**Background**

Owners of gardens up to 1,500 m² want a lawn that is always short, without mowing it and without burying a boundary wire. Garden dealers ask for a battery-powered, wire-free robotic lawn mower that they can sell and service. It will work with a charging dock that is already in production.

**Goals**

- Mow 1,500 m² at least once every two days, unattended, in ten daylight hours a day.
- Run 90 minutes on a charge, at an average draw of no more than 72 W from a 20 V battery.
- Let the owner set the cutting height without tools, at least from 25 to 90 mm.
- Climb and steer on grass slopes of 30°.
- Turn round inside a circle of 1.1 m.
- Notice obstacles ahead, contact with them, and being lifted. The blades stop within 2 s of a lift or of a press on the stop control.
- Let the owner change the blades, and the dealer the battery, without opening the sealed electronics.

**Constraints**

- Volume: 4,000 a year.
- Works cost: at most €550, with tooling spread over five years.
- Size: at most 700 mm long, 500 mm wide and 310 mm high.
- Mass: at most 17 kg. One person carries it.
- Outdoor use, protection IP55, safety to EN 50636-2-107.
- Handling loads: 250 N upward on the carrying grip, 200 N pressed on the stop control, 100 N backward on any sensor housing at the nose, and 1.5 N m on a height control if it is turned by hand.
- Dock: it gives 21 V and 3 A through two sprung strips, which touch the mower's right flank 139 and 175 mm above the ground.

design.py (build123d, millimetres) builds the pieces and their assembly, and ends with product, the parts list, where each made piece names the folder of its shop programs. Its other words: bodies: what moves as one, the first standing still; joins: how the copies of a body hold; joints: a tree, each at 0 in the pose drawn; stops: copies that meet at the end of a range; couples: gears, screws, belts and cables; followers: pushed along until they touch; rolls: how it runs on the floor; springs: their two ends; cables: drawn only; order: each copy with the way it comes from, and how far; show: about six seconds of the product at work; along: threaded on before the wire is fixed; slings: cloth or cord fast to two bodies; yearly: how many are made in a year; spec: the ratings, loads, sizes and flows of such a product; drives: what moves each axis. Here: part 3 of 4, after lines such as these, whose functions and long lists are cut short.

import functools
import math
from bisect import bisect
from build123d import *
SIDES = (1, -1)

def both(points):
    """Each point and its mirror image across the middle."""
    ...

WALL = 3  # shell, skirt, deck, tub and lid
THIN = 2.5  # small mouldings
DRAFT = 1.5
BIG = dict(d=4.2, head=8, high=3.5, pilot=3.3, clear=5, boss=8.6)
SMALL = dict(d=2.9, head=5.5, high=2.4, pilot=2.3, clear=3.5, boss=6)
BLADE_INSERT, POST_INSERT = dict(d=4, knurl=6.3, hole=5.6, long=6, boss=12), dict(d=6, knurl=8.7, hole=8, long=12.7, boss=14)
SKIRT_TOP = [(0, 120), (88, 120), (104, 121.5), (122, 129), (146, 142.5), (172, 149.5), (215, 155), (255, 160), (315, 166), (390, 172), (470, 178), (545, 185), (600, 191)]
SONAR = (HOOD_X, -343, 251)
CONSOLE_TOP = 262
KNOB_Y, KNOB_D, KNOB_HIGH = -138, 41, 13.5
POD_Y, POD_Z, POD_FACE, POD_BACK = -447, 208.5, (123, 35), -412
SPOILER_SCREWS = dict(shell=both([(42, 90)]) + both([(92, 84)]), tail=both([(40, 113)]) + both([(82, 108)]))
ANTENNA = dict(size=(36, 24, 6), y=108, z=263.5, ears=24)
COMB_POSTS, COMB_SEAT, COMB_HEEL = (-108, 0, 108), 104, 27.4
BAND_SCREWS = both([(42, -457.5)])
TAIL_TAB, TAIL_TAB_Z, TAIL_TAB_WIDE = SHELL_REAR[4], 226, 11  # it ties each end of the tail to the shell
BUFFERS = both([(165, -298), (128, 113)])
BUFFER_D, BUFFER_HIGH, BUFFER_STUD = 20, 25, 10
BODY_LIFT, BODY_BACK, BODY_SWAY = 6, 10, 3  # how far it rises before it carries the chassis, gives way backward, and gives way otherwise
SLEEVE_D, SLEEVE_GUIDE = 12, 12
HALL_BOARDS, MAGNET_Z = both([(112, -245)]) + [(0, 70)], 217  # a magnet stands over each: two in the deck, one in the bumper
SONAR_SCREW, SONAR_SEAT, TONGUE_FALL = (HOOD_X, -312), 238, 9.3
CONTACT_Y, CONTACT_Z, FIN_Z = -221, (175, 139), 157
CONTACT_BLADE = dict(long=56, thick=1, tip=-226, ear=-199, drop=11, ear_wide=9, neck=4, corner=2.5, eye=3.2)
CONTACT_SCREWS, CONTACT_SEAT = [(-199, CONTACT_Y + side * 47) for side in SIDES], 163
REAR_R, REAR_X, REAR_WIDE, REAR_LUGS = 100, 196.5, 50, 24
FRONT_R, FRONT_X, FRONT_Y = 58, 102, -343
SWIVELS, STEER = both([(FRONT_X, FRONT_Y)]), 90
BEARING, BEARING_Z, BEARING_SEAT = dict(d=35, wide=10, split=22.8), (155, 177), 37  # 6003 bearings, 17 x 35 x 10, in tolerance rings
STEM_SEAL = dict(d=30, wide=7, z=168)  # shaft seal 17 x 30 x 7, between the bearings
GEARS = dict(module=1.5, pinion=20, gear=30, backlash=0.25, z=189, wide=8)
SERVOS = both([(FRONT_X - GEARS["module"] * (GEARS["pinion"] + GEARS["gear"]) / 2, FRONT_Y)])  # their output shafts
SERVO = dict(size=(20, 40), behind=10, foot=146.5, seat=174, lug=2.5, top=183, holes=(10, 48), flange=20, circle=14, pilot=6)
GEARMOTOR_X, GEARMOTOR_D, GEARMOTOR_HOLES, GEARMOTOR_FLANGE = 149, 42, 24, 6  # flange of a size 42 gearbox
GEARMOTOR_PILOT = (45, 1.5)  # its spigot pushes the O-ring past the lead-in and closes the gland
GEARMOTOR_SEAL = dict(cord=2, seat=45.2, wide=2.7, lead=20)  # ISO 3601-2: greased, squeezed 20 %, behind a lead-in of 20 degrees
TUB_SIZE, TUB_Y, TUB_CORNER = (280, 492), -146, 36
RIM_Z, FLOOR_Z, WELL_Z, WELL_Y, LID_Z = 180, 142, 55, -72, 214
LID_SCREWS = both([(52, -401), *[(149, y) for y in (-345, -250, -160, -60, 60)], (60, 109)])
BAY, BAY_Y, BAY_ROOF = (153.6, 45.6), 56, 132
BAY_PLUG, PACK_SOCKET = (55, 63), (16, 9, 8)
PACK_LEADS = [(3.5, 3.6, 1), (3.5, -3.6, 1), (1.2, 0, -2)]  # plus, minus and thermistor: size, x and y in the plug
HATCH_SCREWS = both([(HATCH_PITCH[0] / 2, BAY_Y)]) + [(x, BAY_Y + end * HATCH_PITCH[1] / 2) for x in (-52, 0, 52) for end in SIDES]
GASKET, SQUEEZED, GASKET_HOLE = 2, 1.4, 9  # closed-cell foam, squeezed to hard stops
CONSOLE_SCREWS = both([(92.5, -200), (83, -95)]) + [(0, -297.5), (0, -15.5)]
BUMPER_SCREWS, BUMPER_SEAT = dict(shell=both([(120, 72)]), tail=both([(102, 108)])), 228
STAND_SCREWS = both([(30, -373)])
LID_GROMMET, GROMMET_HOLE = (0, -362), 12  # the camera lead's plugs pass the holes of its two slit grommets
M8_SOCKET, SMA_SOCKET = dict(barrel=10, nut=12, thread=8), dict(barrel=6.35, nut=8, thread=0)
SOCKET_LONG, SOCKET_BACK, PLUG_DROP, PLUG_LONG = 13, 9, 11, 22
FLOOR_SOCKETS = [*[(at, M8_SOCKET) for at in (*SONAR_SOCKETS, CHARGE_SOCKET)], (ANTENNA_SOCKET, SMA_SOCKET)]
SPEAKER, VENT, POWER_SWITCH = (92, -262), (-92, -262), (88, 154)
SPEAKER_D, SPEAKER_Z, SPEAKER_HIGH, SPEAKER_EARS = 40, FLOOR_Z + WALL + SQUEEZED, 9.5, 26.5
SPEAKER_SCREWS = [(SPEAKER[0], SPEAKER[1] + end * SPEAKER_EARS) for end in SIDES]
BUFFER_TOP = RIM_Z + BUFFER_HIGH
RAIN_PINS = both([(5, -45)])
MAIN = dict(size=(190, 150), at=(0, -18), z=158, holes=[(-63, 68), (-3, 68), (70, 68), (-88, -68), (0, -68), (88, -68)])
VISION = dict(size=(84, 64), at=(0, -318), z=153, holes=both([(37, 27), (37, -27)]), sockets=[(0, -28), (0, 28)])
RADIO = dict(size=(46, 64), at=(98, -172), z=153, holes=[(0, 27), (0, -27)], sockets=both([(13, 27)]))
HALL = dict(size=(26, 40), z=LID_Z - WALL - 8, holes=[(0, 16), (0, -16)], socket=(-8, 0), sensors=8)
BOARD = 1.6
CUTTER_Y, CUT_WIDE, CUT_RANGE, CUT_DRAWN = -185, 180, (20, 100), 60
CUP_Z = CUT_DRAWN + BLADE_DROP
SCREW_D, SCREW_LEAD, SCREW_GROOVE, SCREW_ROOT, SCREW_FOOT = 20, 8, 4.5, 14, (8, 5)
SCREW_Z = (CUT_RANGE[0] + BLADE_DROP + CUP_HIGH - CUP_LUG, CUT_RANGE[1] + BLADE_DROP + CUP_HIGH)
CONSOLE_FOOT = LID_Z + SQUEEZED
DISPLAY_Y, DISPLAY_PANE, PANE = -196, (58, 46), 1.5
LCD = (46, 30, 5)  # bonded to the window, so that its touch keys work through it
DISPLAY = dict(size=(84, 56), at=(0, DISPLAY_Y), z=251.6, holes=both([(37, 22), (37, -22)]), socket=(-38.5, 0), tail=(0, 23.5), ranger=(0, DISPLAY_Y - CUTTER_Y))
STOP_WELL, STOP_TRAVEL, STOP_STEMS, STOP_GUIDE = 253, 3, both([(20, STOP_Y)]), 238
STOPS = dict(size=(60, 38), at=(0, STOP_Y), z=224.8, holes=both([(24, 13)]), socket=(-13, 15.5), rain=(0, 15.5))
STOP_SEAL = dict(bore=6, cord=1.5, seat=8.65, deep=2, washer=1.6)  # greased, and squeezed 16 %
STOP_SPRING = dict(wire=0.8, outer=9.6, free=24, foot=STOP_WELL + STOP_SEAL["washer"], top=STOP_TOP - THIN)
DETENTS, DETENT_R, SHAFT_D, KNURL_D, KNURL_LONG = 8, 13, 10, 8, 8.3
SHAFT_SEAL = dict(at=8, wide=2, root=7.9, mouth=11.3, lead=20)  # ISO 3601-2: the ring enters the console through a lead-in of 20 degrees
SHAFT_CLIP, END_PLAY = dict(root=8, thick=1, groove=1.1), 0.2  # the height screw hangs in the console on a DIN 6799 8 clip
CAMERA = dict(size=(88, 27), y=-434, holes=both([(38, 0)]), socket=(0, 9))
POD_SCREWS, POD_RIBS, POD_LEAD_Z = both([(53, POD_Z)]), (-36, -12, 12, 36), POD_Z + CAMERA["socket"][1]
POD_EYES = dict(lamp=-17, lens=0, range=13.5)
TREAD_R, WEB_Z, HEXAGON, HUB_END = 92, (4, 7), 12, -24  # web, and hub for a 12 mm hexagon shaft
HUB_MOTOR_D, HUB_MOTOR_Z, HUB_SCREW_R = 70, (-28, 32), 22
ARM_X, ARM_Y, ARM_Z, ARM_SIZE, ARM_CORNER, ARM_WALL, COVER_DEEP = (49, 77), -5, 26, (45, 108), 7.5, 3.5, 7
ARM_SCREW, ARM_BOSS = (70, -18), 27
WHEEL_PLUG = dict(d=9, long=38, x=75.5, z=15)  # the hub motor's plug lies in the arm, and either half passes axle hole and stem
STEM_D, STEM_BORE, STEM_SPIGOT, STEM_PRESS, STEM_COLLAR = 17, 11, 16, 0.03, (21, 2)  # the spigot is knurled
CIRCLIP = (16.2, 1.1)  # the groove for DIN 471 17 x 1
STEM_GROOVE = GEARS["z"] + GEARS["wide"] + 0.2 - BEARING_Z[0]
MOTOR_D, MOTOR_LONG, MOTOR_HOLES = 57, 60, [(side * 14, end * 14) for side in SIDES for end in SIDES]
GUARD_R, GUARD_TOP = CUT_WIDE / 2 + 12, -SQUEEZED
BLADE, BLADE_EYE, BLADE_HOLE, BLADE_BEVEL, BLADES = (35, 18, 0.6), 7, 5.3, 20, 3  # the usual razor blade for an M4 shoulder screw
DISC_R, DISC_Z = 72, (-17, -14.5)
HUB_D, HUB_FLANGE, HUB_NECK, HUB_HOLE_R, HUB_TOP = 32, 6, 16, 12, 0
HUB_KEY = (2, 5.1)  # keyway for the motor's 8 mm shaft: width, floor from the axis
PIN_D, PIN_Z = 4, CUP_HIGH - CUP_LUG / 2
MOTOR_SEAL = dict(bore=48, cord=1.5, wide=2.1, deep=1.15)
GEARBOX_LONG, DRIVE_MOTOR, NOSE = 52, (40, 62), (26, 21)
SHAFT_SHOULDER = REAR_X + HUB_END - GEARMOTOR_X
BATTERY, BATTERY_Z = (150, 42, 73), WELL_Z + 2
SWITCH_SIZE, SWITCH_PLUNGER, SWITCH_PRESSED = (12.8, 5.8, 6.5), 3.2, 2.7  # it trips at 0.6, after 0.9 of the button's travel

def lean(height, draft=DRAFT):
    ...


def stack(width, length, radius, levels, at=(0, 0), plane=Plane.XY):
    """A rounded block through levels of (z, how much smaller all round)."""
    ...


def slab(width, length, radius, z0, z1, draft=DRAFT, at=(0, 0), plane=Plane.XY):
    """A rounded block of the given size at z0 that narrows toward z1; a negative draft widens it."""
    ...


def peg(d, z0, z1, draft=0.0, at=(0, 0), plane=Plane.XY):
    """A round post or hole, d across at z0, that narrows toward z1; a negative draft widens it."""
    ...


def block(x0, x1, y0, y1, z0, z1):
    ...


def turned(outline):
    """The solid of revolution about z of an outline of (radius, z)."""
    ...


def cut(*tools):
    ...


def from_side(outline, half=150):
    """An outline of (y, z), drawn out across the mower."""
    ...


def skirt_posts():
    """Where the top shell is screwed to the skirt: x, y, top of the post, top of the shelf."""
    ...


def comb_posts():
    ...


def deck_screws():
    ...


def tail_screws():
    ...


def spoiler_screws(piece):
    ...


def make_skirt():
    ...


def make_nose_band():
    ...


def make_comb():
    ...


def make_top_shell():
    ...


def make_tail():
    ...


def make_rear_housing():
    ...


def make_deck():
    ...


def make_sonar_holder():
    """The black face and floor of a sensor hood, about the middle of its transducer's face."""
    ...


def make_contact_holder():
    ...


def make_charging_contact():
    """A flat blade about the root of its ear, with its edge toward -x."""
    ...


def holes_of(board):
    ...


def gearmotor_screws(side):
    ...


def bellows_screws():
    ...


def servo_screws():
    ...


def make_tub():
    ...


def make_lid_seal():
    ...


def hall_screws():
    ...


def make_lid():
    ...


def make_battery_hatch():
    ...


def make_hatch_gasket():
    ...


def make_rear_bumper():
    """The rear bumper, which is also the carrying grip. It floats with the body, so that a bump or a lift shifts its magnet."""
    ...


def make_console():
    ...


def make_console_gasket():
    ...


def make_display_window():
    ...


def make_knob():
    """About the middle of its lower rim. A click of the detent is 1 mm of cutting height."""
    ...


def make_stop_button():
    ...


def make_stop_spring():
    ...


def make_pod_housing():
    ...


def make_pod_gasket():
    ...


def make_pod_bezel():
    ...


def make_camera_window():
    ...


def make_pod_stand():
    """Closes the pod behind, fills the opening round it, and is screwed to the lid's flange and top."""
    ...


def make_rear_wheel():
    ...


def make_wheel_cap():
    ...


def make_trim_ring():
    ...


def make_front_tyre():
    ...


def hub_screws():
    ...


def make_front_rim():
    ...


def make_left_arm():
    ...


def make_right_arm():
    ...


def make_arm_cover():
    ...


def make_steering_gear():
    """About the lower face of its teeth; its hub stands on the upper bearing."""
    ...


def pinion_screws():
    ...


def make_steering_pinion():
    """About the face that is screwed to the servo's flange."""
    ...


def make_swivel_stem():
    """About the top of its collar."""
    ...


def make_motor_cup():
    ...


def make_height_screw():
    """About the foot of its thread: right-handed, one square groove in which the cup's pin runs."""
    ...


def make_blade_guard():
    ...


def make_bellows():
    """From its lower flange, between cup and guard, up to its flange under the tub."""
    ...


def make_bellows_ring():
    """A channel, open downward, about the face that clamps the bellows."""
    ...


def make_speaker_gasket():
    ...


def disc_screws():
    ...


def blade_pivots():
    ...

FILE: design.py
def make_cutting_disc():
    low, high = DISC_Z
    with BuildPart() as disc:
        add(turned([(HUB_NECK / 2 + 0.1, low), (DISC_R - 1, low), (DISC_R, low + 1), (DISC_R - 0.1, high + 4), (DISC_R - 2.1, high + 4), (DISC_R - 2.3, high), (HUB_NECK / 2 + 0.1, high)]))
        add([Rot(0, 0, 60 * k + 30) * slab(50, 1.8, 0, high - 1, high + 3, 1, (45.5, 0)) for k in range(6)])
        add([pivot * peg(BLADE_INSERT["boss"], high - 1, high + 7.5, 1) for pivot in blade_pivots()])
        cut(*[pivot * peg(BLADE_INSERT["hole"], low, high + 5.5) for pivot in blade_pivots()], *[peg(4.5, low, high, at=at) for at in disc_screws()])
    return disc.part


def make_disc_hub():
    low, high = DISC_Z
    r = HUB_NECK / 2
    with BuildPart() as hub:
        add(turned([(4, low), (r - 0.4, low), (r, low + 0.4), (r, high), (HUB_D / 2 - 0.4, high), (HUB_D / 2, high + 0.4), (HUB_D / 2, high + HUB_FLANGE - 0.4), (HUB_D / 2 - 0.4, high + HUB_FLANGE), (r, high + HUB_FLANGE), (r, HUB_TOP - 0.4), (r - 0.4, HUB_TOP), (4.4, HUB_TOP), (4, HUB_TOP - 0.4)]))
        cut(block(0, HUB_KEY[1], -HUB_KEY[0] / 2, HUB_KEY[0] / 2, low, HUB_TOP), *[peg(4, high, high + HUB_FLANGE, at=at) for at in disc_screws()])
    return hub.part

def make_blade():
    """About its eye; both long edges are ground, so that it can be turned over."""
    long, wide, thick = BLADE
    bevel = thick / math.tan(math.radians(BLADE_BEVEL))
    with BuildPart() as blade:
        with BuildSketch(Plane.YZ.offset(-BLADE_EYE)):
            Polygon((-wide / 2, 0), (wide / 2, 0), (wide / 2 - bevel, thick), (bevel - wide / 2, thick), align=None)
        extrude(amount=long)
        Cylinder(BLADE_HOLE / 2, 3, mode=Mode.SUBTRACT)
    return blade.part


def make_board(board):
    with BuildPart() as laminate:
        with BuildSketch():
            RectangleRounded(*board["size"], 3)
            with Locations(*board["holes"]):
                Circle(1.6, mode=Mode.SUBTRACT)
        extrude(amount=BOARD)
    return laminate.part


def make_main_board():
    return make_board(MAIN)


def make_display_board():
    return make_board(DISPLAY)


def make_stop_board():
    return make_board(STOPS)


def make_camera_board():
    return make_board(CAMERA)


def make_hall_board():
    return make_board(HALL)


def pan_head(d, high):
    with BuildPart() as head:
        add(turned([(0, 0), (d / 2, 0), (d / 2, 0.55 * high), (0.43 * d, 0.82 * high), (0.32 * d, high), (0, high)]))
        cut(*[slab(a * d, b * d, 0, high, 0.4 * high, 4) for a, b in ((0.5, 0.13), (0.13, 0.5))])
    return head.part


def make_tapping_screw(size, long):
    r = size["d"] / 2
    with BuildPart() as screw:
        add([pan_head(size["head"], size["high"]), turned([(0, 0), (r, 0), (r, 1.6 * r - long), (0.2 * r, -long), (0, -long)])])
    return screw.part


def make_pan_screw(long, d=4):
    head, high = {3: (5.6, 2.4), 4: (8, 3.1)}[d]
    with BuildPart() as screw:
        add([pan_head(head, high), turned([(0, 0), (d / 2, 0), (d / 2, d / 8 - long), (3 * d / 8, -long), (0, -long)])])
    return screw.part


def make_cap_screw(long):
    with BuildPart() as screw:
        add(turned([(0, 6), (4.5, 6), (5, 5.4), (5, 0), (3, 0), (3, 0.6 - long), (2.4, -long), (0, -long)]))
        with BuildSketch(Plane.XY.offset(6)):
            RegularPolygon(2.5, 6, major_radius=False)
        extrude(amount=-3.3, mode=Mode.SUBTRACT)
    return screw.part


def make_blade_screw():
    with BuildPart() as screw:
        add([pan_head(10, 2.2), turned([(0, 0), (2.5, 0), (2.5, -0.9), (2, -0.9), (2, -6.4), (1.5, -6.9), (0, -6.9)])])
    return screw.part


def make_ring(bore, outside, z0, z1):
    with BuildPart() as ring:
        with BuildSketch(Plane.XY.offset(z0)):
            Circle(outside / 2)
            if bore:
                Circle(bore / 2, mode=Mode.SUBTRACT)
        extrude(amount=z1 - z0)
    return ring.part


def make_insert(size):
    """Without its knurl, which has melted into the wall of its hole"""
    return make_ring(size["d"], size["hole"], -size["long"], 0)


def make_o_ring(bore, cord):
    with BuildPart() as ring:
        Torus((bore + cord) / 2, cord / 2)
    return ring.part


def make_nut(across, bore, high):
    with BuildPart() as nut:
        with BuildSketch():
            RegularPolygon(across / 2, 6, major_radius=False)
            Circle(bore / 2, mode=Mode.SUBTRACT)
        extrude(amount=high)
    return nut.part


def make_circlip():
    groove = CIRCLIP[0] / 2
    with BuildPart() as ring:
        with BuildSketch():
            with Locations((0, 0.5)):
                Circle(groove + 1.8)
            with Locations(*both([(3.45, -groove / 2)])):
                Rectangle(3.6, 9, align=(Align.CENTER, Align.MAX))
            Circle(groove + 3.8, mode=Mode.INTERSECT)
            Circle(groove, mode=Mode.SUBTRACT)
            Rectangle(3.3, 2 * groove, align=(Align.CENTER, Align.MAX), mode=Mode.SUBTRACT)
            with Locations(*both([(3.45, -groove - 1.3)])):
                Circle(0.85, mode=Mode.SUBTRACT)
        extrude(amount=1)
    return ring.part


def make_stem_seal():
    """The closed face, on z = 0, looks to the weather; the lip is drawn as it sits on the stem."""
    r, outer, wide = STEM_D / 2, STEM_SEAL["d"] / 2, STEM_SEAL["wide"]
    with BuildPart() as seal:
        add(turned([(outer - 0.5, 0), (outer, 0.7), (outer, wide - 0.7), (outer - 0.5, wide), (outer - 1.8, wide), (outer - 1.8, 2), (r + 2.1, 2), (r + 2.5, wide - 1), (r + 1.6, wide - 0.4), (r, wide - 2), (r + 1.4, 2), (r + 1.5, 0)]))
    return seal.part


def make_tolerance_ring():
    return make_ring(BEARING["d"] - 0.02, BEARING_SEAT, 0, BEARING["wide"])  # the envelope of its springy corrugations


def make_e_clip():
    with BuildPart() as clip:
        with BuildSketch():
            Circle(8)
            Circle(SHAFT_CLIP["root"] / 2, mode=Mode.SUBTRACT)
            Rectangle(9, 7, align=(Align.MAX, Align.CENTER), mode=Mode.SUBTRACT)
        extrude(amount=SHAFT_CLIP["thick"])
    return clip.part


def make_servo_case():
    """About its output shaft, at its height in the mower. Motor, gears, slip clutch, encoder and driver are inside."""
    with BuildPart() as case:
        with BuildSketch(Plane((0, SERVO["behind"], SERVO["seat"]))):
            RectangleRounded(SERVO["size"][0] - 1, SERVO["holes"][1] + 7, 2)
            with GridLocations(*SERVO["holes"], 2, 2):
                Circle(SMALL["clear"] / 2, mode=Mode.SUBTRACT)
        extrude(amount=SERVO["lug"])
        add(slab(*SERVO["size"], 2, SERVO["foot"], SERVO["top"], 0, (0, SERVO["behind"])))
        cut(peg(8.1, SERVO["top"] - 12, SERVO["top"]))
    return case.part


def make_servo_flange():
    with BuildPart() as flange:
        add([peg(8, SERVO["top"] - 11.9, GEARS["z"]), peg(SERVO["flange"], SERVO["top"] + 0.2, GEARS["z"]), peg(SERVO["pilot"], GEARS["z"], GEARS["z"] + THIN)])
        cut(*[peg(3, SERVO["top"], GEARS["z"], at=at) for at in pinion_screws()])
    return flange.part


def make_wheel_plug():
    """Both halves, mated."""
    r, long = WHEEL_PLUG["d"] / 2, WHEEL_PLUG["long"]
    with BuildPart() as plug:
        add(turned([(0, 0), (3, 0), (r, 7), (r, long - 7), (3, long), (0, long)]))
    return plug.part


def make_floor_socket(size):
    """About the inside of the floor, on which its sealing flange lies."""
    with BuildPart() as socket:
        add([peg(size["barrel"], -SOCKET_LONG, 0), peg(size["barrel"] + 4, 0, WALL), peg(size["barrel"] - 1, WALL, SOCKET_BACK)])
        if size["thread"]:
            cut(peg(size["thread"], -SOCKET_LONG, 7 - SOCKET_LONG))
    return socket.part


def make_angle_plug(size):
    """About the end of its socket; the lead leaves toward +x. A ring screws it into an M8 socket, or onto an SMA jack."""
    d = size["nut"]
    with BuildPart() as plug:
        add([peg(d, 0, -PLUG_DROP - d / 2), peg(d - 3, 0, PLUG_LONG, 2, (0, -PLUG_DROP), Plane.YZ)])
        add(peg(size["thread"], 0, 6) if size["thread"] else make_ring(size["barrel"], d, 0, 5))
    return plug.part


def make_gearmotor_case():
    """About the face of its flange, z outward. Motor, three planetary stages, output bearings and lip seal are inside."""
    (motor, long), (spigot, deep) = DRIVE_MOTOR, GEARMOTOR_PILOT
    r, back = GEARMOTOR_D / 2, -GEARBOX_LONG - long
    with BuildPart() as case:
        add(turned([(0, back), (motor / 2 - 2, back), (motor / 2, back + 2), (motor / 2, -GEARBOX_LONG), (r - 0.6, -GEARBOX_LONG), (r, 2 - GEARBOX_LONG), (r, -deep), (spigot / 2, -deep), (spigot / 2, 0),
                    (NOSE[0] / 2, 0), (NOSE[0] / 2, NOSE[1] - 1), (NOSE[0] / 2 - 1, NOSE[1]), (7.05, NOSE[1]), (7.05, -14), (0, -14)]))
        with BuildSketch():
            RectangleRounded(2 * GEARMOTOR_HOLES + 11, 2 * GEARMOTOR_HOLES + 11, 5.5)
            Circle(7.05, mode=Mode.SUBTRACT)
            with GridLocations(2 * GEARMOTOR_HOLES, 2 * GEARMOTOR_HOLES, 2, 2):
                Circle(BIG["clear"] / 2, mode=Mode.SUBTRACT)
        extrude(amount=GEARMOTOR_FLANGE)
    return case.part


def make_gearmotor_shaft():
    end = REAR_X + WEB_Z[0] - 0.3 - GEARMOTOR_X
    with BuildPart() as shaft:
        add([peg(14, -13.9, SHAFT_SHOULDER), peg(19, SHAFT_SHOULDER - 2, SHAFT_SHOULDER)])
        with BuildSketch(Plane.XY.offset(SHAFT_SHOULDER)):
            RegularPolygon(HEXAGON / 2, 6, major_radius=False)
        extrude(amount=end - SHAFT_SHOULDER)
        cut(peg(6, end - 15, end))
    return shaft.part


def make_hub_motor_shell():
    (low, high), r = HUB_MOTOR_Z, HUB_MOTOR_D / 2
    with BuildPart() as shell:
        add(turned([(0, low), (r - 1, low), (r, low + 1), (r, high - 3), (r - 3, high), (16, high), (14, high + 4), (9.05, high + 4), (9.05, high - 4), (r - 4, high - 4), (r - 4, low + 10), (6.05, low + 10), (6.05, low + 3), (0, low + 3)]))
        cut(*[peg(4, low, low + 9, at=at) for at in hub_screws()])
    return shell.part


def make_hub_motor_axle():
    """Stator, gear carrier and hollow axle, with flats and an M12 x 1 end."""
    (low, high), r = HUB_MOTOR_Z, HUB_MOTOR_D / 2
    end = ARM_X[0] + ARM_WALL + 8
    with BuildPart() as axle:
        add(turned([(0, low + 3.1), (6, low + 3.1), (6, low + 10.1), (r - 4.5, low + 10.1), (r - 4.5, high - 4.1), (9, high - 4.1), (9, ARM_X[0]), (6, ARM_X[0]), (6, end), (2.75, end), (2.75, high), (0, high)]))
        cut(*[block(side * 5, side * 7, -7, 7, ARM_X[0], end) for side in SIDES])
    return axle.part


def make_blade_motor():
    r, top = MOTOR_D / 2, WALL + MOTOR_LONG
    with BuildPart() as motor:
        add(turned([(5.55, 1.7), (11, 1.7), (11, WALL), (r, WALL), (r, top - 3), (r - 3, top), (12, top), (12, top + 3), (0, top + 3), (0, top - 2), (4.05, top - 2), (4.05, top - 10), (15.5, top - 10), (15.5, 14), (5.55, 14)]))
        cut(*[peg(4, WALL, WALL + 8, at=at) for at in MOTOR_HOLES])
    return motor.part


def make_blade_motor_rotor():
    top, end = WALL + MOTOR_LONG, DISC_Z[0] + 0.5
    with BuildPart() as rotor:
        add(turned([(2, end), (3.6, end), (3.99, end + 0.4), (3.99, HUB_TOP), (5.5, HUB_TOP), (5.5, 14.1), (15, 14.1), (15, top - 10.1), (4, top - 10.1), (4, top - 2.1), (0, top - 2.1), (0, end + 11), (2, end + 11)]))
        add(block(3, 4.9, -0.98, 0.98, end + 2, HUB_TOP - 2))  # key 2 x 2
    return rotor.part


def make_battery():
    with BuildPart() as pack:
        add(stack(*BATTERY[:2], 6, [(0, 1.5), (1.5, 0), (BATTERY[2] - 1.5, 0), (BATTERY[2], 1.5)]))
        cut(slab(*PACK_SOCKET[:2], 2, BATTERY[2] - PACK_SOCKET[2], BATTERY[2], 0, (BAY_PLUG[0], BAY_PLUG[1] - BAY_Y)))
    return pack.part


def make_battery_plug():
    """It snaps into the bay's roof from below, floats there, and finds the pack's socket by its chamfer."""
    long, wide = (size - 0.4 for size in PACK_SOCKET[:2])
    with BuildPart() as body:
        add([stack(long, wide, 2, [(-9.6, 1.4), (-7.6, 0), (7, 0)]), slab(long + 3.4, wide + 3.4, 3, 0, -1.5, 0)])
        with BuildSketch(Plane.XZ):
            for side in SIDES:
                Polygon((side * 7, WALL + 0.15), (side * 8.9, WALL + 0.15), (side * 7, 7), align=None)
        extrude(amount=2, both=True)
        cut(*[peg(d + 0.2, -10, 7, at=at) for d, *at in PACK_LEADS])
    return body.part


def make_battery_pad():
    with BuildPart() as pad:
        with BuildSketch():
            RectangleRounded(*BATTERY[:2], 4)
            with Locations((BAY_PLUG[0], BAY_PLUG[1] - BAY_Y)):
                Circle(10.5, mode=Mode.SUBTRACT)
        extrude(amount=3)
    return pad.part


def make_module(board, sink):
    """A bought circuit module under its heat sink or screening can."""
    with BuildPart() as module:
        add(make_board(board))
        add([slab(*sink[:2], 2, BOARD, BOARD + 4, 0), *[slab(11, 4.6, 0, BOARD, BOARD + 4, 0, at) - slab(9, 2.8, 0, BOARD + 1, BOARD + 4, 0, at) for at in board["sockets"]]])
        if sink[2]:
            with Locations((0, 0, BOARD + 4)):
                with GridLocations(6, 1, int(sink[0] / 6), 1):
                    Box(1.5, sink[1], sink[2], align=(Align.CENTER, Align.CENTER, Align.MIN))
    return module.part


def make_antenna():
    width, length, high = ANTENNA["size"]
    with BuildPart() as antenna:
        with BuildSketch():
            RectangleRounded(2 * ANTENNA["ears"] + 9, 10, 4)
            with Locations(*both([(ANTENNA["ears"], 0)])):
                Circle(1.6, mode=Mode.SUBTRACT)
        extrude(amount=2)
        add(slab(width, length, 3, 0, high, 0))
    return antenna.part


def make_sonar():
    with BuildPart() as can:
        add(turned([(0, 2), (5.6, 2), (5.8, 1.2), (6.6, 1.2), (6.8, 2.2), (7.6, 2.2), (8, 1.8), (8, -9), (0, -9)]))
    return can.part


def make_lens(d, holder):
    """An optical unit on the camera board, reaching up to the window."""
    long = CAMERA["y"] - POD_Y - 1.5
    with BuildPart() as unit:
        add([slab(holder, holder, 1, 0, 5, 0), turned([(0, 5), (d / 2, 5), (d / 2, long), (d / 2 - 1, long), (d / 2 - 1.6, long - 1), (d / 5, long - 0.4), (0, long - 0.2)])])
    return unit.part


def make_lamp():
    with BuildPart() as lamp:
        add(slab(5, 5, 0.5, 0, CAMERA["y"] - POD_Y - 1.5, 0))
    return lamp.part


def make_lcd():
    with BuildPart() as lcd:
        add(slab(*LCD[:2], 3, 0, -LCD[2], 0))
    return lcd.part


def make_speaker():
    """In its own box, face down on its gasket."""
    with BuildPart() as speaker:
        add(turned([(17, 0), (SPEAKER_D / 2, 0), (SPEAKER_D / 2, SPEAKER_HIGH), (0, SPEAKER_HIGH), (0, 3), (17, 0.7)]))
        with BuildSketch(Plane.XY.offset(SPEAKER_HIGH)):
            SlotCenterToCenter(2 * SPEAKER_EARS, 8, rotation=90)
            with GridLocations(1, 2 * SPEAKER_EARS, 1, 2):
                Circle(1.6, mode=Mode.SUBTRACT)
        extrude(amount=-1.5)
    return speaker.part


def make_vent():
    with BuildPart() as vent:
        add(turned([(0, -4), (7, -4), (8.5, -2.5), (8.5, 0), (5.95, 0), (5.95, WALL), (6.4, WALL), (5.4, 7), (3.5, 7), (3.5, -2), (0, -2)]))
    return vent.part


def make_grommet(wall):
    r = GROMMET_HOLE / 2
    with BuildPart() as grommet:
        add(turned([(2.05, 2), (r + 2.5, 2), (r + 2.5, 0), (r + 0.6, 0), (r + 0.6, -wall), (r + 1.1, -wall), (r - 0.4, -wall - 2), (2.05, -wall - 2)]))
    return grommet.part


def make_cable_seal():
    r = STEM_BORE / 2
    with BuildPart() as seal:
        add(turned([(2.05, 2), (r + 1.5, 2), (r + 1.5, 0), (r + 0.6, 0), (r + 0.6, -6.3), (r - 0.1, -7), (2.05, -7)]))
    return seal.part


def make_buffer():
    """Rubber and both steel plates in one"""
    r, top = BUFFER_D / 2, BUFFER_HIGH
    with BuildPart() as buffer:
        add(turned([(3, 0), (r, 0), (r, 2), (r - 1, top / 2), (r, top - 2), (r, top), (3, top), (3, top + BUFFER_STUD), (0, top + BUFFER_STUD), (0, 7), (3, 7)]))
    return buffer.part


def make_plunger_body():
    with BuildPart() as body:
        add(turned([(0, -9), (2, -9), (2, 0), (1.3, 0), (1.3, -7.5), (0, -7.5)]))
    return body.part


def make_plunger_ball():
    with BuildPart() as ball:
        Sphere(1.25)
    return ball.part


def make_switch_case():
    with BuildPart() as case:
        add(slab(*SWITCH_SIZE[:2], 0.4, 0, SWITCH_SIZE[2], 0, (1.5, 0)))
        cut(peg(3.3, SWITCH_SIZE[2] - 4.2, SWITCH_SIZE[2]))
    return case.part


def make_rocker_body():
    """Panel face at z = 0; two sprung wings snap behind the wall."""
    with BuildPart() as body:
        add(turned([(0, 2), (10.7, 2), (11.5, 1.2), (11.5, 0), (9.85, 0), (9.85, -14), (0, -14)]))
        with BuildSketch(Plane.XZ):
            for side in SIDES:
                Polygon((side * 9, -WALL - 0.15), (side * 10.5, -WALL - 0.15), (side * 9, -13), align=None)
        extrude(amount=2.5, both=True)
        Sphere(8.5, mode=Mode.SUBTRACT)
        add([block(-2.4, 2.4, y - 0.4, y + 0.4, -22, -13.5) for y in (-3.5, 3.5)])
    return body.part


def make_rocker():
    with BuildPart() as rocker:
        Sphere(8.3)
        add(from_side([(-10, -4), (10, -4), (10, 5.4), (0, 1.8), (-10, 1.8)], 10), mode=Mode.INTERSECT)
    return rocker.part


def down(x, y, z):
    """A screw that is driven downward."""
    return Pos(x, y, z)


def up(x, y, z):
    return Pos(x, y, z) * Rot(180, 0, 0)


def outward(side, x, y, z):
    """z pointing out of that flank, x from the middle."""
    return Pos(side * x, y, z) * Rot(0, side * 90, 0)


def facing(end, x, y, z):
    """z pointing to the rear (1) or to the nose (-1)."""
    return Pos(x, y, z) * Rot(-90 * end, 0, 0)


REAR = [outward(side, REAR_X, 0, REAR_R) for side in SIDES]
GEARMOTOR = [outward(side, GEARMOTOR_X, 0, REAR_R) for side in SIDES]
FRONT = [outward(side, FRONT_X, FRONT_Y, FRONT_R) for side in SIDES]
ARM = [Pos(side * FRONT_X, FRONT_Y, FRONT_R) for side in SIDES]
HEAD = Pos(0, CUTTER_Y, CUP_Z)
POWER = Pos(POWER_SWITCH[0], TUB_Y + TUB_SIZE[1] / 2 - lean(RIM_Z - POWER_SWITCH[1]), POWER_SWITCH[1]) * Rot(-90 - DRAFT, 0, 0)
SLEEVE_FOOT = RIM_Z - SLEEVE_GUIDE - BODY_LIFT
SOCKET_AT = [Pos(x, y, FLOOR_Z + WALL) * Rot(0, 0, 180 * (x < 0)) for (x, y), _ in FLOOR_SOCKETS]
SWITCH_AT = [(x, y, STOPS["z"]) for x, y in STOP_STEMS]
BALL_Z = CONSOLE_TOP + 0.5 + 0.7 - 1.25 / math.cos(math.atan(0.8 / 1.4)) - 0.01

if __name__ == "__main__":
    big, small, washer = make_tapping_screw(BIG, 16), make_tapping_screw(SMALL, 9.5), make_ring(6.4, 12, 0, 1.6)
    large_washer, socket, angle_plug, gear, pinion = make_ring(6.4, 18, 0, 1.6), make_floor_socket(M8_SOCKET), make_angle_plug(M8_SOCKET), make_steering_gear(), make_steering_pinion()
    wheel, cap, trim = make_rear_wheel(), make_wheel_cap(), make_trim_ring()
    tyre, rim, cover, stem = make_front_tyre(), make_front_rim(), make_arm_cover(), make_swivel_stem()
    holder, contact, blade, hall, spring = make_sonar_holder(), make_charging_contact(), make_blade(), make_hall_board(), make_stop_spring()
    assembly = Compound(children=[
        make_tub(),  # Chassis tub-1
        make_lid_seal(),  # Lid seal-1
        make_lid(),  # Chassis lid-1
        *[down(x, y, RIM_Z + WALL + THIN * (k < 2)) * big for k, (x, y) in enumerate(LID_SCREWS)],  # Lid screw
        Pos(*LID_GROMMET, LID_Z) * make_grommet(WALL),  # Front grommet-1
        *[place * socket for place in SOCKET_AT[:2]],  # Sonar socket
        SOCKET_AT[2] * socket,  # Charge socket-1
        SOCKET_AT[3] * make_floor_socket(SMA_SOCKET),  # Antenna socket-1
        *[place * up(0, 0, -WALL) * make_nut(M8_SOCKET["nut"], M8_SOCKET["barrel"], THIN) for place in SOCKET_AT[:3]],  # Socket nut
        SOCKET_AT[3] * up(0, 0, -WALL) * make_nut(SMA_SOCKET["nut"], SMA_SOCKET["barrel"], THIN),  # Antenna socket nut-1
        *[place * Pos(0, 0, -SOCKET_LONG) * angle_plug for place in SOCKET_AT[:2]],  # Sonar plug
        SOCKET_AT[2] * Pos(0, 0, -SOCKET_LONG) * angle_plug,  # Charge plug-1
        SOCKET_AT[3] * Pos(0, 0, -SOCKET_LONG) * make_angle_plug(SMA_SOCKET),  # Antenna plug-1
        Pos(*BAY_PLUG, BAY_ROOF) * make_battery_plug(),  # Battery plug-1
        Pos(*VENT, FLOOR_Z) * make_vent(),  # Membrane vent-1
        Pos(*SPEAKER, FLOOR_Z + WALL) * make_speaker_gasket(),  # Speaker gasket-1
        Pos(*SPEAKER, SPEAKER_Z) * make_speaker(),  # Speaker-1
        *[down(*at, SPEAKER_Z + SPEAKER_HIGH) * small for at in SPEAKER_SCREWS],  # Speaker screw
        POWER * make_rocker_body(),  # Power switch-1
        POWER * make_rocker(),  # Power switch rocker-1
        make_rear_bumper(),  # Rear bumper-1
        *[up(*at, BUMPER_SEAT - WALL) * big for piece in BUMPER_SCREWS for at in BUMPER_SCREWS[piece]],  # Bumper screw
        Pos(0, BAY_Y, BATTERY_Z) * make_battery(),  # Battery-1
        Pos(0, BAY_Y, BAY_ROOF - 3) * make_battery_pad(),  # Battery pad-1
        Pos(0, BAY_Y, WELL_Z - GASKET) * make_hatch_gasket(),  # Hatch gasket-1
        make_battery_hatch(),  # Battery hatch-1
        *[up(*at, WELL_Z - SQUEEZED - WALL) * big for at in HATCH_SCREWS],  # Hatch screw
        Pos(*MAIN["at"], MAIN["z"]) * make_main_board(),  # Main board-1
        Pos(*VISION["at"], VISION["z"]) * make_module(VISION, (60, 48, 14)),  # Vision module-1
        Pos(*RADIO["at"], RADIO["z"]) * make_module(RADIO, (38, 42, 0)),  # Radio module-1
        *[down(*at, board["z"] + BOARD) * small for board in (MAIN, VISION, RADIO) for at in holes_of(board)],  # Board screw
        *[up(*at, HALL["z"]) * hall for at in HALL_BOARDS],  # Hall board
        *[up(*at, HALL["z"] - BOARD) * small for at in hall_screws()],  # Hall board screw
        *[place * make_gearmotor_case() for place in GEARMOTOR],  # Rear gearmotor
        *[place * make_gearmotor_shaft() for place in GEARMOTOR],  # Rear gearmotor shaft
        *[place * Pos(0, 0, -GEARMOTOR_PILOT[1] - GEARMOTOR_SEAL["wide"] / 2) * make_o_ring(GEARMOTOR_D, GEARMOTOR_SEAL["cord"]) for place in GEARMOTOR],  # Gearmotor O-ring
        *[outward(side, GEARMOTOR_X + GEARMOTOR_FLANGE, y, z) * big for side in SIDES for _, y, z in gearmotor_screws(side)],  # Gearmotor screw
        *[place * wheel for place in REAR],  # Rear wheel
        *[place * Pos(0, 0, WEB_Z[1]) * large_washer for place in REAR],  # Wheel washer
        *[place * Pos(0, 0, WEB_Z[1] + 1.6) * make_cap_screw(16) for place in REAR],  # Wheel screw, thread lock
        *[place * Pos(0, 0, REAR_WIDE / 2) * trim for place in REAR],  # Trim ring
        *[place * cap for place in REAR],  # Wheel cap
        *[Pos(*at, z) * make_tolerance_ring() for at in SWIVELS for z in BEARING_Z],  # Tolerance ring
        *[Pos(*at, z) * make_ring(BEARING["split"] + 0.2, BEARING["d"], 0, BEARING["wide"]) for at in SWIVELS for z in BEARING_Z],  # Swivel bearing outer ring
        *[Pos(*at, z) * make_ring(STEM_D, BEARING["split"], 0, BEARING["wide"]) for at in SWIVELS for z in BEARING_Z],  # Swivel bearing inner ring
        *[Pos(*at, BEARING_Z[0]) * stem for at in SWIVELS],  # Swivel stem
        *[Pos(*at, STEM_SEAL["z"]) * make_stem_seal() for at in SWIVELS],  # Stem seal
        *[Pos(*at, GEARS["z"]) * gear for at in SWIVELS],  # Steering gear
        *[Pos(*at, BEARING_Z[0] + STEM_GROOVE) * make_circlip() for at in SWIVELS],  # Stem circlip
        *[up(*at, BEARING_Z[0] - STEM_COLLAR[1] - STEM_SPIGOT) * make_cable_seal() for at in SWIVELS],  # Arm grommet
        *[Pos(*at) * make_servo_case() for at in SERVOS],  # Steering servo
        *[Pos(*at) * make_servo_flange() for at in SERVOS],  # Steering servo flange
        *[down(*at, SERVO["seat"] + SERVO["lug"]) * small for at in servo_screws()],  # Servo screw
        *[Pos(*at, GEARS["z"]) * pinion for at in SERVOS],  # Steering pinion
        *[Pos(*servo) * down(*at, GEARS["z"] + WALL) * make_pan_screw(8, 3) for servo in SERVOS for at in pinion_screws()],  # Pinion screw, thread lock
        *[place * Pos(side * WHEEL_PLUG["x"], 0, WHEEL_PLUG["z"]) * make_wheel_plug() for side, place in zip(SIDES, ARM)],  # Hub motor plug
        ARM[0] * make_left_arm(),  # Left arm-1
        ARM[1] * make_right_arm(),  # Right arm-1
        *[place * Pos(0, ARM_Y, 0) * Rot(0, 0, 180 * k) * cover for k, place in enumerate(ARM)],  # Arm cover
        *[place * facing(end, side * ARM_SCREW[0], ARM_Y + end * (ARM_SIZE[0] / 2 - 1.8), ARM_SCREW[1]) * small for side, place in zip(SIDES, ARM) for end in SIDES],  # Arm cover screw
        *[place * make_hub_motor_axle() for place in FRONT],  # Hub motor stator
        *[place * make_hub_motor_shell() for place in FRONT],  # Hub motor shell
        *[place * Pos(0, 0, ARM_X[0] + ARM_WALL) * make_nut(18, 12, 6) for place in FRONT],  # Axle nut, thread lock
        *[place * rim for place in FRONT],  # Front rim
        *[place * tyre for place in FRONT],  # Front tyre
        *[place * up(*at, HUB_MOTOR_Z[0] - WALL) * make_pan_screw(10) for place in FRONT for at in hub_screws()],  # Rim screw, thread lock
        HEAD * make_motor_cup(),  # Motor cup-1
        HEAD * outward(1, SCREW_ROOT / 2 + 0.4, KNOB_Y - CUTTER_Y, PIN_Z) * make_ring(0, PIN_D, 0, 12),  # Follower pin-1
        Pos(0, KNOB_Y, SCREW_Z[0]) * make_height_screw(),  # Height screw-1
        Pos(0, KNOB_Y, SCREW_Z[1] + SHAFT_SEAL["at"] + 1) * make_o_ring(7.5, 1.5),  # Knob O-ring-1
        Pos(0, KNOB_Y, CONSOLE_TOP) * make_e_clip(),  # Height screw clip-1
        HEAD * Pos(0, 0, WALL - MOTOR_SEAL["deep"] + MOTOR_SEAL["cord"] / 2) * make_o_ring(MOTOR_SEAL["bore"], MOTOR_SEAL["cord"]),  # Blade motor O-ring-1
        HEAD * make_blade_motor(),  # Blade motor-1
        HEAD * make_blade_motor_rotor(),  # Blade motor rotor-1
        HEAD * Pos(0, 0, GUARD_TOP) * make_bellows(),  # Bellows-1
        Pos(0, CUTTER_Y, FLOOR_Z - SQUEEZED) * make_bellows_ring(),  # Bellows ring-1
        *[up(*at, FLOOR_Z - SQUEEZED - THIN) * small for at in bellows_screws()],  # Bellows screw
        HEAD * make_blade_guard(),  # Blade guard-1
        *[HEAD * up(*at, GUARD_TOP - 2.7) * make_pan_screw(12) for at in MOTOR_HOLES],  # Blade motor screw, thread lock
        HEAD * make_disc_hub(),  # Disc hub-1
        HEAD * Pos(0, 0, DISC_Z[0] - 1) * make_ring(4.3, 12, 0, 1),  # Hub washer-1
        HEAD * up(0, 0, DISC_Z[0] - 1) * make_pan_screw(10),  # Hub screw, thread lock-1
        HEAD * make_cutting_disc(),  # Cutting disc-1
        *[HEAD * up(*at, DISC_Z[0]) * make_pan_screw(8) for at in disc_screws()],  # Disc screw, thread lock
        *[HEAD * pivot * up(0, 0, DISC_Z[0]) * make_insert(BLADE_INSERT) for pivot in blade_pivots()],  # Blade insert
        *[HEAD * pivot * Pos(0, 0, DISC_Z[0] - 0.9) * blade for pivot in blade_pivots()],  # Blade
        *[HEAD * pivot * up(0, 0, DISC_Z[0] - 0.9) * make_blade_screw() for pivot in blade_pivots()],  # Blade screw
        Pos(0, 0, LID_Z) * make_console_gasket(),  # Console gasket-1
        make_console(),  # Console-1
        *[down(*at, CONSOLE_FOOT + WALL) * big for at in CONSOLE_SCREWS],  # Console screw
        Pos(0, DISPLAY_Y, CONSOLE_TOP - PANE) * make_display_window(),  # Display window-1
        up(*DISPLAY["at"], DISPLAY["z"]) * make_display_board(),  # Display board-1
        Pos(0, DISPLAY_Y, CONSOLE_TOP - PANE) * make_lcd(),  # LCD-1
        Pos(*STOPS["at"], STOPS["z"] - BOARD) * make_stop_board(),  # Stop board-1
        *[up(*at, board["z"] - BOARD) * small for board in (DISPLAY, STOPS) for at in holes_of(board)],  # Panel screw
        *[Pos(*at) * make_switch_case() for at in SWITCH_AT],  # Stop switch
        *[Pos(*at) * make_ring(0, 3.2, SWITCH_SIZE[2] - 1.2, SWITCH_SIZE[2] + SWITCH_PLUNGER) for at in SWITCH_AT],  # Stop switch plunger
        make_stop_button(),  # Stop button-1
        *[Pos(*at, STOP_SPRING["foot"]) * spring for at in STOP_STEMS],  # Stop spring
        *[Pos(*at, STOP_WELL) * washer for at in STOP_STEMS],  # Spring seat washer
        *[Pos(*at, STOP_WELL - STOP_SEAL["deep"] + STOP_SEAL["cord"] / 2) * make_o_ring(STOP_SEAL["bore"], STOP_SEAL["cord"]) for at in STOP_STEMS],  # Stop O-ring
        *[Pos(*at, STOP_GUIDE - 0.8) * make_ring(3.2, 9, 0, 0.8) for at in STOP_STEMS],  # Stop washer
        *[up(*at, STOP_GUIDE - 0.8) * small for at in STOP_STEMS],  # Stop screw
        Pos(0, KNOB_Y, CONSOLE_TOP + 0.5) * make_knob(),  # Height knob-1
        Pos(0, KNOB_Y + DETENT_R, CONSOLE_TOP) * make_plunger_body(),  # Detent plunger-1
        Pos(0, KNOB_Y + DETENT_R, BALL_Z) * make_plunger_ball(),  # Detent ball-1
        *[Pos(*at, CONSOLE_TOP - 11.5) * make_ring(0, 4, 0, 12) for at in RAIN_PINS],  # Rain electrode
        make_pod_housing(),  # Pod housing-1
        facing(-1, 0, POD_Y + 1.2, POD_Z) * make_pod_bezel(),  # Pod bezel-1
        facing(-1, 0, POD_Y + 1.2, POD_Z) * make_camera_window(),  # Camera window-1
        facing(-1, 0, CAMERA["y"] + BOARD, POD_Z) * make_camera_board(),  # Camera board-1
        facing(-1, POD_EYES["lens"], CAMERA["y"], POD_Z) * make_lens(11.4, 14),  # Camera module-1
        facing(-1, POD_EYES["range"], CAMERA["y"], POD_Z) * make_lens(7.4, 8),  # Depth sensor-1
        facing(-1, POD_EYES["lamp"], CAMERA["y"], POD_Z) * make_lamp(),  # Fill lamp-1
        *[facing(1, x, CAMERA["y"] + BOARD, POD_Z) * small for x, _ in CAMERA["holes"]],  # Camera screw
        facing(-1, 0, POD_BACK, POD_Z) * make_pod_gasket(),  # Pod gasket-1
        make_pod_stand(),  # Pod stand-1
        facing(1, 0, POD_BACK + THIN, POD_LEAD_Z) * make_grommet(THIN),  # Pod grommet-1

        *[down(*at, CONSOLE_FOOT + WALL) * big for at in STAND_SCREWS],  # Stand screw
        *[facing(1, x, POD_BACK + THIN, z) * small for x, z in POD_SCREWS],  # Pod screw
        make_skirt(),  # Skirt-1
        make_nose_band(),  # Nose band-1
        *[up(*at, SKIRT_TOP[0][1] - WALL) * small for at in BAND_SCREWS],  # Band screw
        make_comb(),  # Comb-1
        *[up(*at, COMB_SEAT - WALL) * big for at in comb_posts()],  # Comb screw
        make_contact_holder(),  # Contact holder-1
        *[Pos(CONTACT_BLADE["ear"], CONTACT_Y, z) * contact for z in CONTACT_Z],  # Charging contact
        *[outward(1, CONTACT_BLADE["ear"] + CONTACT_BLADE["thick"], CONTACT_Y, z - CONTACT_BLADE["drop"]) * small for z in CONTACT_Z],  # Terminal screw
        *[up(*at, CONTACT_SEAT - THIN) * small for at in CONTACT_SCREWS],  # Holder screw
        make_top_shell(),  # Top shell-1
        *[up(x, y, top - WALL) * big for x, y, top, _ in skirt_posts()],  # Shell screw
        make_deck(),  # Deck-1
        *[up(x, y, z - WALL) * small for x, y, z in deck_screws()],  # Deck screw
        *[Pos(side * SONAR[0], *SONAR[1:]) * holder for side in SIDES],  # Sonar holder
        *[facing(-1, side * SONAR[0], *SONAR[1:]) * make_sonar() for side in SIDES],  # Ultrasonic sensor
        *[up(side * SONAR_SCREW[0], SONAR_SCREW[1], SONAR_SEAT - THIN) * small for side in SIDES],  # Sonar screw
        *[Pos(*at, MAGNET_Z) * make_ring(0, 10, 0, 3) for at in HALL_BOARDS],  # Bump magnet
        make_tail(),  # Tail-1
        *[up(*at, TAIL_TAB_Z - WALL) * small for at in tail_screws()],  # Tail screw
        make_rear_housing(),  # Rear housing-1
        *[up(*at) * small for piece in SPOILER_SCREWS for at in spoiler_screws(piece)],  # Housing screw
        Pos(0, ANTENNA["y"], ANTENNA["z"]) * make_antenna(),  # GNSS antenna-1
        *[up(side * ANTENNA["ears"], ANTENNA["y"], ANTENNA["z"]) * small for side in SIDES],  # Antenna screw
        *[up(*at, BUFFER_TOP) * make_insert(POST_INSERT) for at in BUFFERS],  # Post insert
        *[Pos(*at, RIM_Z) * make_buffer() for at in BUFFERS],  # Body post
        *[Pos(*at, SLEEVE_FOOT) * make_ring(6.4, SLEEVE_D, 0, RIM_Z - SLEEVE_FOOT) for at in BUFFERS],  # Post sleeve
        *[up(*at, SLEEVE_FOOT) * large_washer for at in BUFFERS],  # Post washer
        *[up(*at, SLEEVE_FOOT - 1.6) * make_cap_screw(25) for at in BUFFERS],  # Post screw, thread lock
    ])


ORANGE, GREY, DARK, BLACK, GLOSS = "#ff7400 plastic", "#4b4c4f plastic", "#3a3b3d plastic", "#1b1b1c plastic", "#0c0c0d plastic"
MADE = {
    "Chassis tub": ("PP-GF30", BLACK), "Chassis lid": ("PP-GF30", BLACK), "Battery hatch": ("PP-GF30", BLACK), "Rear bumper": ("ASA", DARK),
    "Lid seal": ("silicone", "light grey rubber"), "Hatch gasket": ("foam", "black foam"), "Console gasket": ("foam", "black foam"), "Pod gasket": ("foam", "black foam"), "Speaker gasket": ("foam", "black foam"), "Battery pad": ("foam", "dark grey foam"),
    "Rear wheel": ("PP-GF30", BLACK), "Wheel cap": ("ASA", GLOSS), "Trim ring": ("ASA", ORANGE),
    "Swivel stem": ("stainless steel 303", "stainless steel"), "Steering gear": ("acetal (POM)", "white plastic"), "Steering pinion": ("PA6", "white plastic"), "Left arm": ("aluminium A380", "#1b1b1c paint"), "Right arm": ("aluminium A380", "#1b1b1c paint"), "Arm cover": ("ASA", BLACK),
    "Front rim": ("PA6-GF30", BLACK), "Front tyre": ("rubber EPDM", "black rubber"),
    "Motor cup": ("PBT-GF30", BLACK), "Height screw": ("aluminium 6061-T6", "aluminium"), "Bellows": ("rubber EPDM", "black rubber"), "Bellows ring": ("PP-GF30", BLACK),
    "Blade guard": ("PP-GF30", BLACK), "Disc hub": ("aluminium 6061-T6", "aluminium"), "Cutting disc": ("PA6-GF30", BLACK), "Blade": ("stainless steel 420", "stainless steel"),
    "Console": ("ASA", GREY), "Display window": ("PC", "#55575b plastic"), "Stop button": ("ASA", "#b5260f plastic"), "Stop spring": ("stainless steel 304", "stainless steel"), "Height knob": ("ASA", BLACK),
    "Pod housing": ("ASA", BLACK), "Pod bezel": ("ASA", GLOSS), "Camera window": ("PC", "clear"), "Pod stand": ("ASA", GLOSS),
    "Skirt": ("ASA", DARK), "Nose band": ("ASA", GLOSS), "Comb": ("PP", ORANGE), "Contact holder": ("ASA", BLACK), "Charging contact": ("brass C260", "nickel"),
    "Top shell": ("ASA", ORANGE), "Deck": ("ASA", GREY), "Sonar holder": ("ASA", BLACK), "Tail": ("ASA", GREY), "Rear housing": ("ASA", GREY),
    **{name + " board": ("FR4", "green") for name in ("Main", "Display", "Stop", "Camera", "Hall")},
}
STANDARD = {
    "TAPPING 4.2x16": ["Lid screw", "Bumper screw", "Hatch screw", "Gearmotor screw", "Console screw", "Comb screw", "Shell screw", "Stand screw"],
    "TAPPING 2.9x9.5": ["Board screw", "Hall board screw", "Arm cover screw", "Bellows screw", "Panel screw", "Stop screw", "Camera screw", "Pod screw", "Band screw", "Terminal screw", "Holder screw", "Deck screw", "Sonar screw", "Housing screw", "Antenna screw", "Speaker screw", "Servo screw", "Tail screw"],
    "ISO4762 M6x16": ["Wheel screw, thread lock"], "ISO4762 M6x25": ["Post screw, thread lock"], "ISO7045 M3x8": ["Pinion screw, thread lock"], "ISO7045 M4x10": ["Rim screw, thread lock", "Hub screw, thread lock"], "ISO7045 M4x12": ["Blade motor screw, thread lock"], "ISO7045 M4x8": ["Disc screw, thread lock"],
    "ISO4035 M12x1": ["Axle nut, thread lock"], "ISO2338 4x12": ["Follower pin", "Rain electrode"],
    "ORING 42x2": ["Gearmotor O-ring"], "ORING 7.5x1.5": ["Knob O-ring"], "ORING 6x1.5": ["Stop O-ring"], "ORING 48x1.5": ["Blade motor O-ring"],
    "ISO7089 M6": ["Spring seat washer"], "DIN6799 8": ["Height screw clip"], "MAGNET 10x3": ["Bump magnet"],
}


def unit(name, material, finish, grams, *threads):
    return {"bought": name, "material": material, "finish": finish, "grams": grams, **({"threads": list(threads)} if threads else {})}


def thread(male, d, pitch, z0, z1, at=(0, 0)):
    return {"male": male, "d": d, "pitch": pitch, "from": [*at, z0], "to": [*at, z1]}


REAR_DRIVE = "brushless geared motor 42 mm, 20 V 40 W, 100:1, with Hall sensors, output bearings and lip seal"
FRONT_DRIVE = "brushless geared hub motor 70 mm, 20 V 20 W, 20:1, with Hall sensors, two sealed bearings and lip seal"
BLADE_DRIVE = "brushless motor 57 mm, 20 V 60 W, 2800 rpm, with Hall sensors, two 608 bearings and shaft seal"
MICROSWITCH, ROCKER, PLUNGER = "sealed snap-action plunger switch for boards, long travel, changeover, 30 V 2 A", "sealed round rocker switch, hole 20, on-off, 16 A, 3 mm panel", "press-in ball plunger 4 x 9, stainless, 4 to 9 N"
SWIVEL_BEARING = "sealed stainless ball bearing 6003-2RS, 17 x 35 x 10"
STEER_DRIVE = "brushless bus servo 40 x 20, 20 V 8 W, 0.8 N m, 2.5 N m peak, 60 rpm, RS-485, with absolute encoder and slip clutch"
M8_THREADS, SMA_PITCH = (thread(True, 10, 0.75, 0, -SOCKET_LONG), thread(False, 8, 1, -SOCKET_LONG, 7 - SOCKET_LONG)), 25.4 / 36
SHAFT_END = REAR_X + WEB_Z[0] - 0.3 - GEARMOTOR_X
UNITS = {
    "Rear gearmotor": unit(REAR_DRIVE, "steel", "zinc steel", 900),
    "Rear gearmotor shaft": unit(REAR_DRIVE, "steel", "steel", 70, thread(False, 6, 1, SHAFT_END, SHAFT_END - 15)),
    "Hub motor stator": unit(FRONT_DRIVE, "steel", "steel", 560, thread(True, 12, 1, ARM_X[0] + ARM_WALL, ARM_X[0] + ARM_WALL + 8)),
    "Hub motor shell": unit(FRONT_DRIVE, "aluminium", "black paint", 290, *[thread(False, 4, 0.7, HUB_MOTOR_Z[0], HUB_MOTOR_Z[0] + 9, at) for at in hub_screws()]),
    "Blade motor": unit(BLADE_DRIVE, "steel", "zinc steel", 470, *[thread(False, 4, 0.7, WALL, WALL + 8, at) for at in MOTOR_HOLES]),
    "Blade motor rotor": unit(BLADE_DRIVE, "steel", "steel", 210, thread(False, 4, 0.7, DISC_Z[0] + 0.5, DISC_Z[0] + 11.5)),
    "Swivel bearing outer ring": unit(SWIVEL_BEARING, "stainless steel", "stainless steel", 26), "Swivel bearing inner ring": unit(SWIVEL_BEARING, "stainless steel", "stainless steel", 13),
    "Tolerance ring": unit("tolerance ring AN 35 x 10 for a 37 mm hole, corrugated strip", "stainless steel", "stainless steel", 2.8),
    "Stem seal": unit("rotary shaft seal 17 x 30 x 7, type A, nbr", "rubber NBR", "black rubber", 7.4),
    "Steering servo": unit(STEER_DRIVE, "aluminium", "black paint", 70), "Steering servo flange": unit(STEER_DRIVE, "steel", "steel", 18, *[thread(False, 3, 0.5, GEARS["z"], SERVO["top"] + 0.2, at) for at in pinion_screws()]),
    "Hub motor plug": unit("sealed in-line plug and socket 9 mm, keyed, 3 + 5 poles, 10 A, IP66", "PVC", BLACK, 4),
    **{f"{name} socket": unit(f"panel socket M8, {poles} poles, 4 A, IP67, for rear mounting, with O-ring and leads", "brass", "nickel", 8, *M8_THREADS) for name, poles in (("Sonar", 4), ("Charge", 3))},
    **{f"{name} plug": unit(f"angled plug M8, {poles} poles, 4 A, IP67, with screw ring", "TPU", BLACK, 7, thread(True, 8, 1, 0, 6)) for name, poles in (("Sonar", 4), ("Charge", 3))},
    "Socket nut": unit("panel nut M10 x 0.75, 12 across flats", "brass", "nickel", 1, thread(False, 10, 0.75, 0, THIN)),
    "Antenna socket": unit("SMA bulkhead jack, IP67, for rear mounting, with O-ring and pigtail", "brass", "nickel", 4, thread(True, 6.35, SMA_PITCH, 0, -SOCKET_LONG)),
    "Antenna plug": unit("angled SMA plug, IP67, with screw ring", "brass", "nickel", 5, thread(False, 6.35, SMA_PITCH, 0, 5)),
    "Antenna socket nut": unit("panel nut 1/4-36, 8 across flats", "brass", "nickel", 0.5, thread(False, 6.35, SMA_PITCH, 0, THIN)),
    "Battery plug": unit("floating snap-in battery plug for a 3 mm wall, two 30 A crimp contacts and a signal pin", "PA6", BLACK, 4),
    "Battery": unit("lithium-ion battery pack 20 V 6 Ah, 5S3P 18650, 30 A, with protection board, fuse and thermistor", "PP", "#1f5fb0 plastic", 900),
    "Vision module": unit("vision and mapping computer module 5 V 5 W, with Wi-Fi and heat sink", "aluminium", "aluminium", 110),
    "Radio module": unit("RTK GNSS, LTE and LoRa module 5 V 1.5 W, with printed antennas", "FR4", "tin", 32),
    "GNSS antenna": unit("active four-constellation GNSS patch antenna 3.3 V", "ceramic", "beige plastic", 24),
    "Ultrasonic sensor": unit("sealed ultrasonic distance sensor 16 mm, 40 kHz, 5 V, in its rubber sleeve", "aluminium", "black paint", 5),
    "Camera module": unit("wide-angle RGB camera module 3.3 V, USB, board mount", "glass", "chrome", 3),
    "Depth sensor": unit("time-of-flight depth sensor 3.3 V, I2C, board mount", "glass", "dark grey plastic", 1),
    "Fill lamp": unit("white LED 5 x 5, 3 V 60 mA, with light guide", "PC", "white plastic", 0.4),
    "LCD": unit("graphic LCD 128 x 64 with touch keys, 3.3 V, I2C, 46 x 30", "glass", "dark grey plastic", 11),
    "Speaker": unit("waterproof boxed loudspeaker 40 x 9.5 with two lugs, 8 ohm, 2 W", "ABS", BLACK, 22),
    "Membrane vent": unit("snap-in PTFE membrane vent for a 12 mm hole in a 3 mm wall, IP67", "TPE", "black rubber", 1.5),
    **{f"{place} grommet": unit(f"slit sealing grommet for a 12 mm hole in a {wall} mm wall and a 4 mm cable", "rubber EPDM", "black rubber", 1.1) for place, wall in (("Front", WALL), ("Pod", THIN))},
    "Arm grommet": unit("slit push-in cable seal for an 11 mm bore and a 4 mm cable", "rubber EPDM", "black rubber", 1),
    "Body post": unit("rubber buffer mount 20 x 25 M6, stud 10 mm and tapped hole, chloroprene 45 Shore A", "rubber CR", "black rubber", 21, thread(True, 6, 1, BUFFER_HIGH, BUFFER_HIGH + BUFFER_STUD), thread(False, 6, 1, 0, 7)),
    **{name: unit("heat-set insert M{d} x {long}, knurl {knurl}, for a hole of {hole}".format(**size), "brass", "brass", grams, thread(False, size["d"], pitch, 0, -size["long"]))
       for name, size, pitch, grams in (("Blade insert", BLADE_INSERT, 0.7, 0.7), ("Post insert", POST_INSERT, 1, 2.7))},
    "Post sleeve": unit("round spacer M6 x 18, plain, outside 12", "stainless steel", "stainless steel", 11.5),
    "Power switch": unit(ROCKER, "PA6", BLACK, 4.1), "Power switch rocker": unit(ROCKER, "PC", "red plastic", 1.6),
    "Stop switch": unit(MICROSWITCH, "PBT", BLACK, 0.5), "Stop switch plunger": unit(MICROSWITCH, "PBT", "red plastic", 0.01),
    "Detent plunger": unit(PLUNGER, "stainless steel", "stainless steel", 0.6), "Detent ball": unit(PLUNGER, "hardened steel", "stainless steel", 0.06),
    "Stem circlip": unit("shaft circlip DIN 471 17 x 1, groove 16.2 x 1.1", "spring steel", "blackened spring steel", 0.8),
    "Blade screw": unit("blade shoulder screw M4 x 6, shoulder 5 x 0.9, with locking patch", "stainless steel", "stainless steel", 1.9, thread(True, 4, 0.7, -0.9, -6.9)),
    **{f"{place} washer": unit("large washer ISO 7093 M6", "stainless steel", "stainless steel", 2.8) for place in ("Wheel", "Post")},
    "Hub washer": unit("large washer ISO 7093 M4", "stainless steel", "stainless steel", 0.8),
    "Stop washer": unit("large washer ISO 7093 M3", "stainless steel", "stainless steel", 0.35),
}
PIECES = {name: {"folder": name.lower().replace(" ", "_"), "material": material, "finish": finish} for name, (material, finish) in MADE.items()}
PIECES |= {name: {"bought": size} for size, names in STANDARD.items() for name in names} | UNITS
for name in (name for size, names in STANDARD.items() if size.startswith(("ISO", "DIN", "TAPPING")) for name in names):
    PIECES[name] |= {"material": "stainless steel", "finish": "stainless steel"}
PIECES["Bellows"]["flexible"] = True


def copies(name, first, last=None):
    """Copies 1 to first, or first to last."""
    return [f"{name}-{k}" for k in (range(first, last + 1) if last else range(1, first + 1))]


def put(what, way=None, travel=30, **more):
    return {"put": [what] if isinstance(what, str) else what, **({"from": list(way), "travel": travel} if way else {}), **more}


ABOVE, BELOW, AHEAD, BEHIND = (0, 0, 1), (0, 0, -1), (0, -1, 0), (0, 1, 0)
FLANKS = [(1, "left", 1), (2, "right", -1)]
BODIES, JOINS, JOINTS, DRIVES, STEERING, FRONT_UNITS, REAR_UNITS, RUNNING_GEAR, REAR_WHEELS = {"chassis": []}, [], [], [], [], [], [], [], []
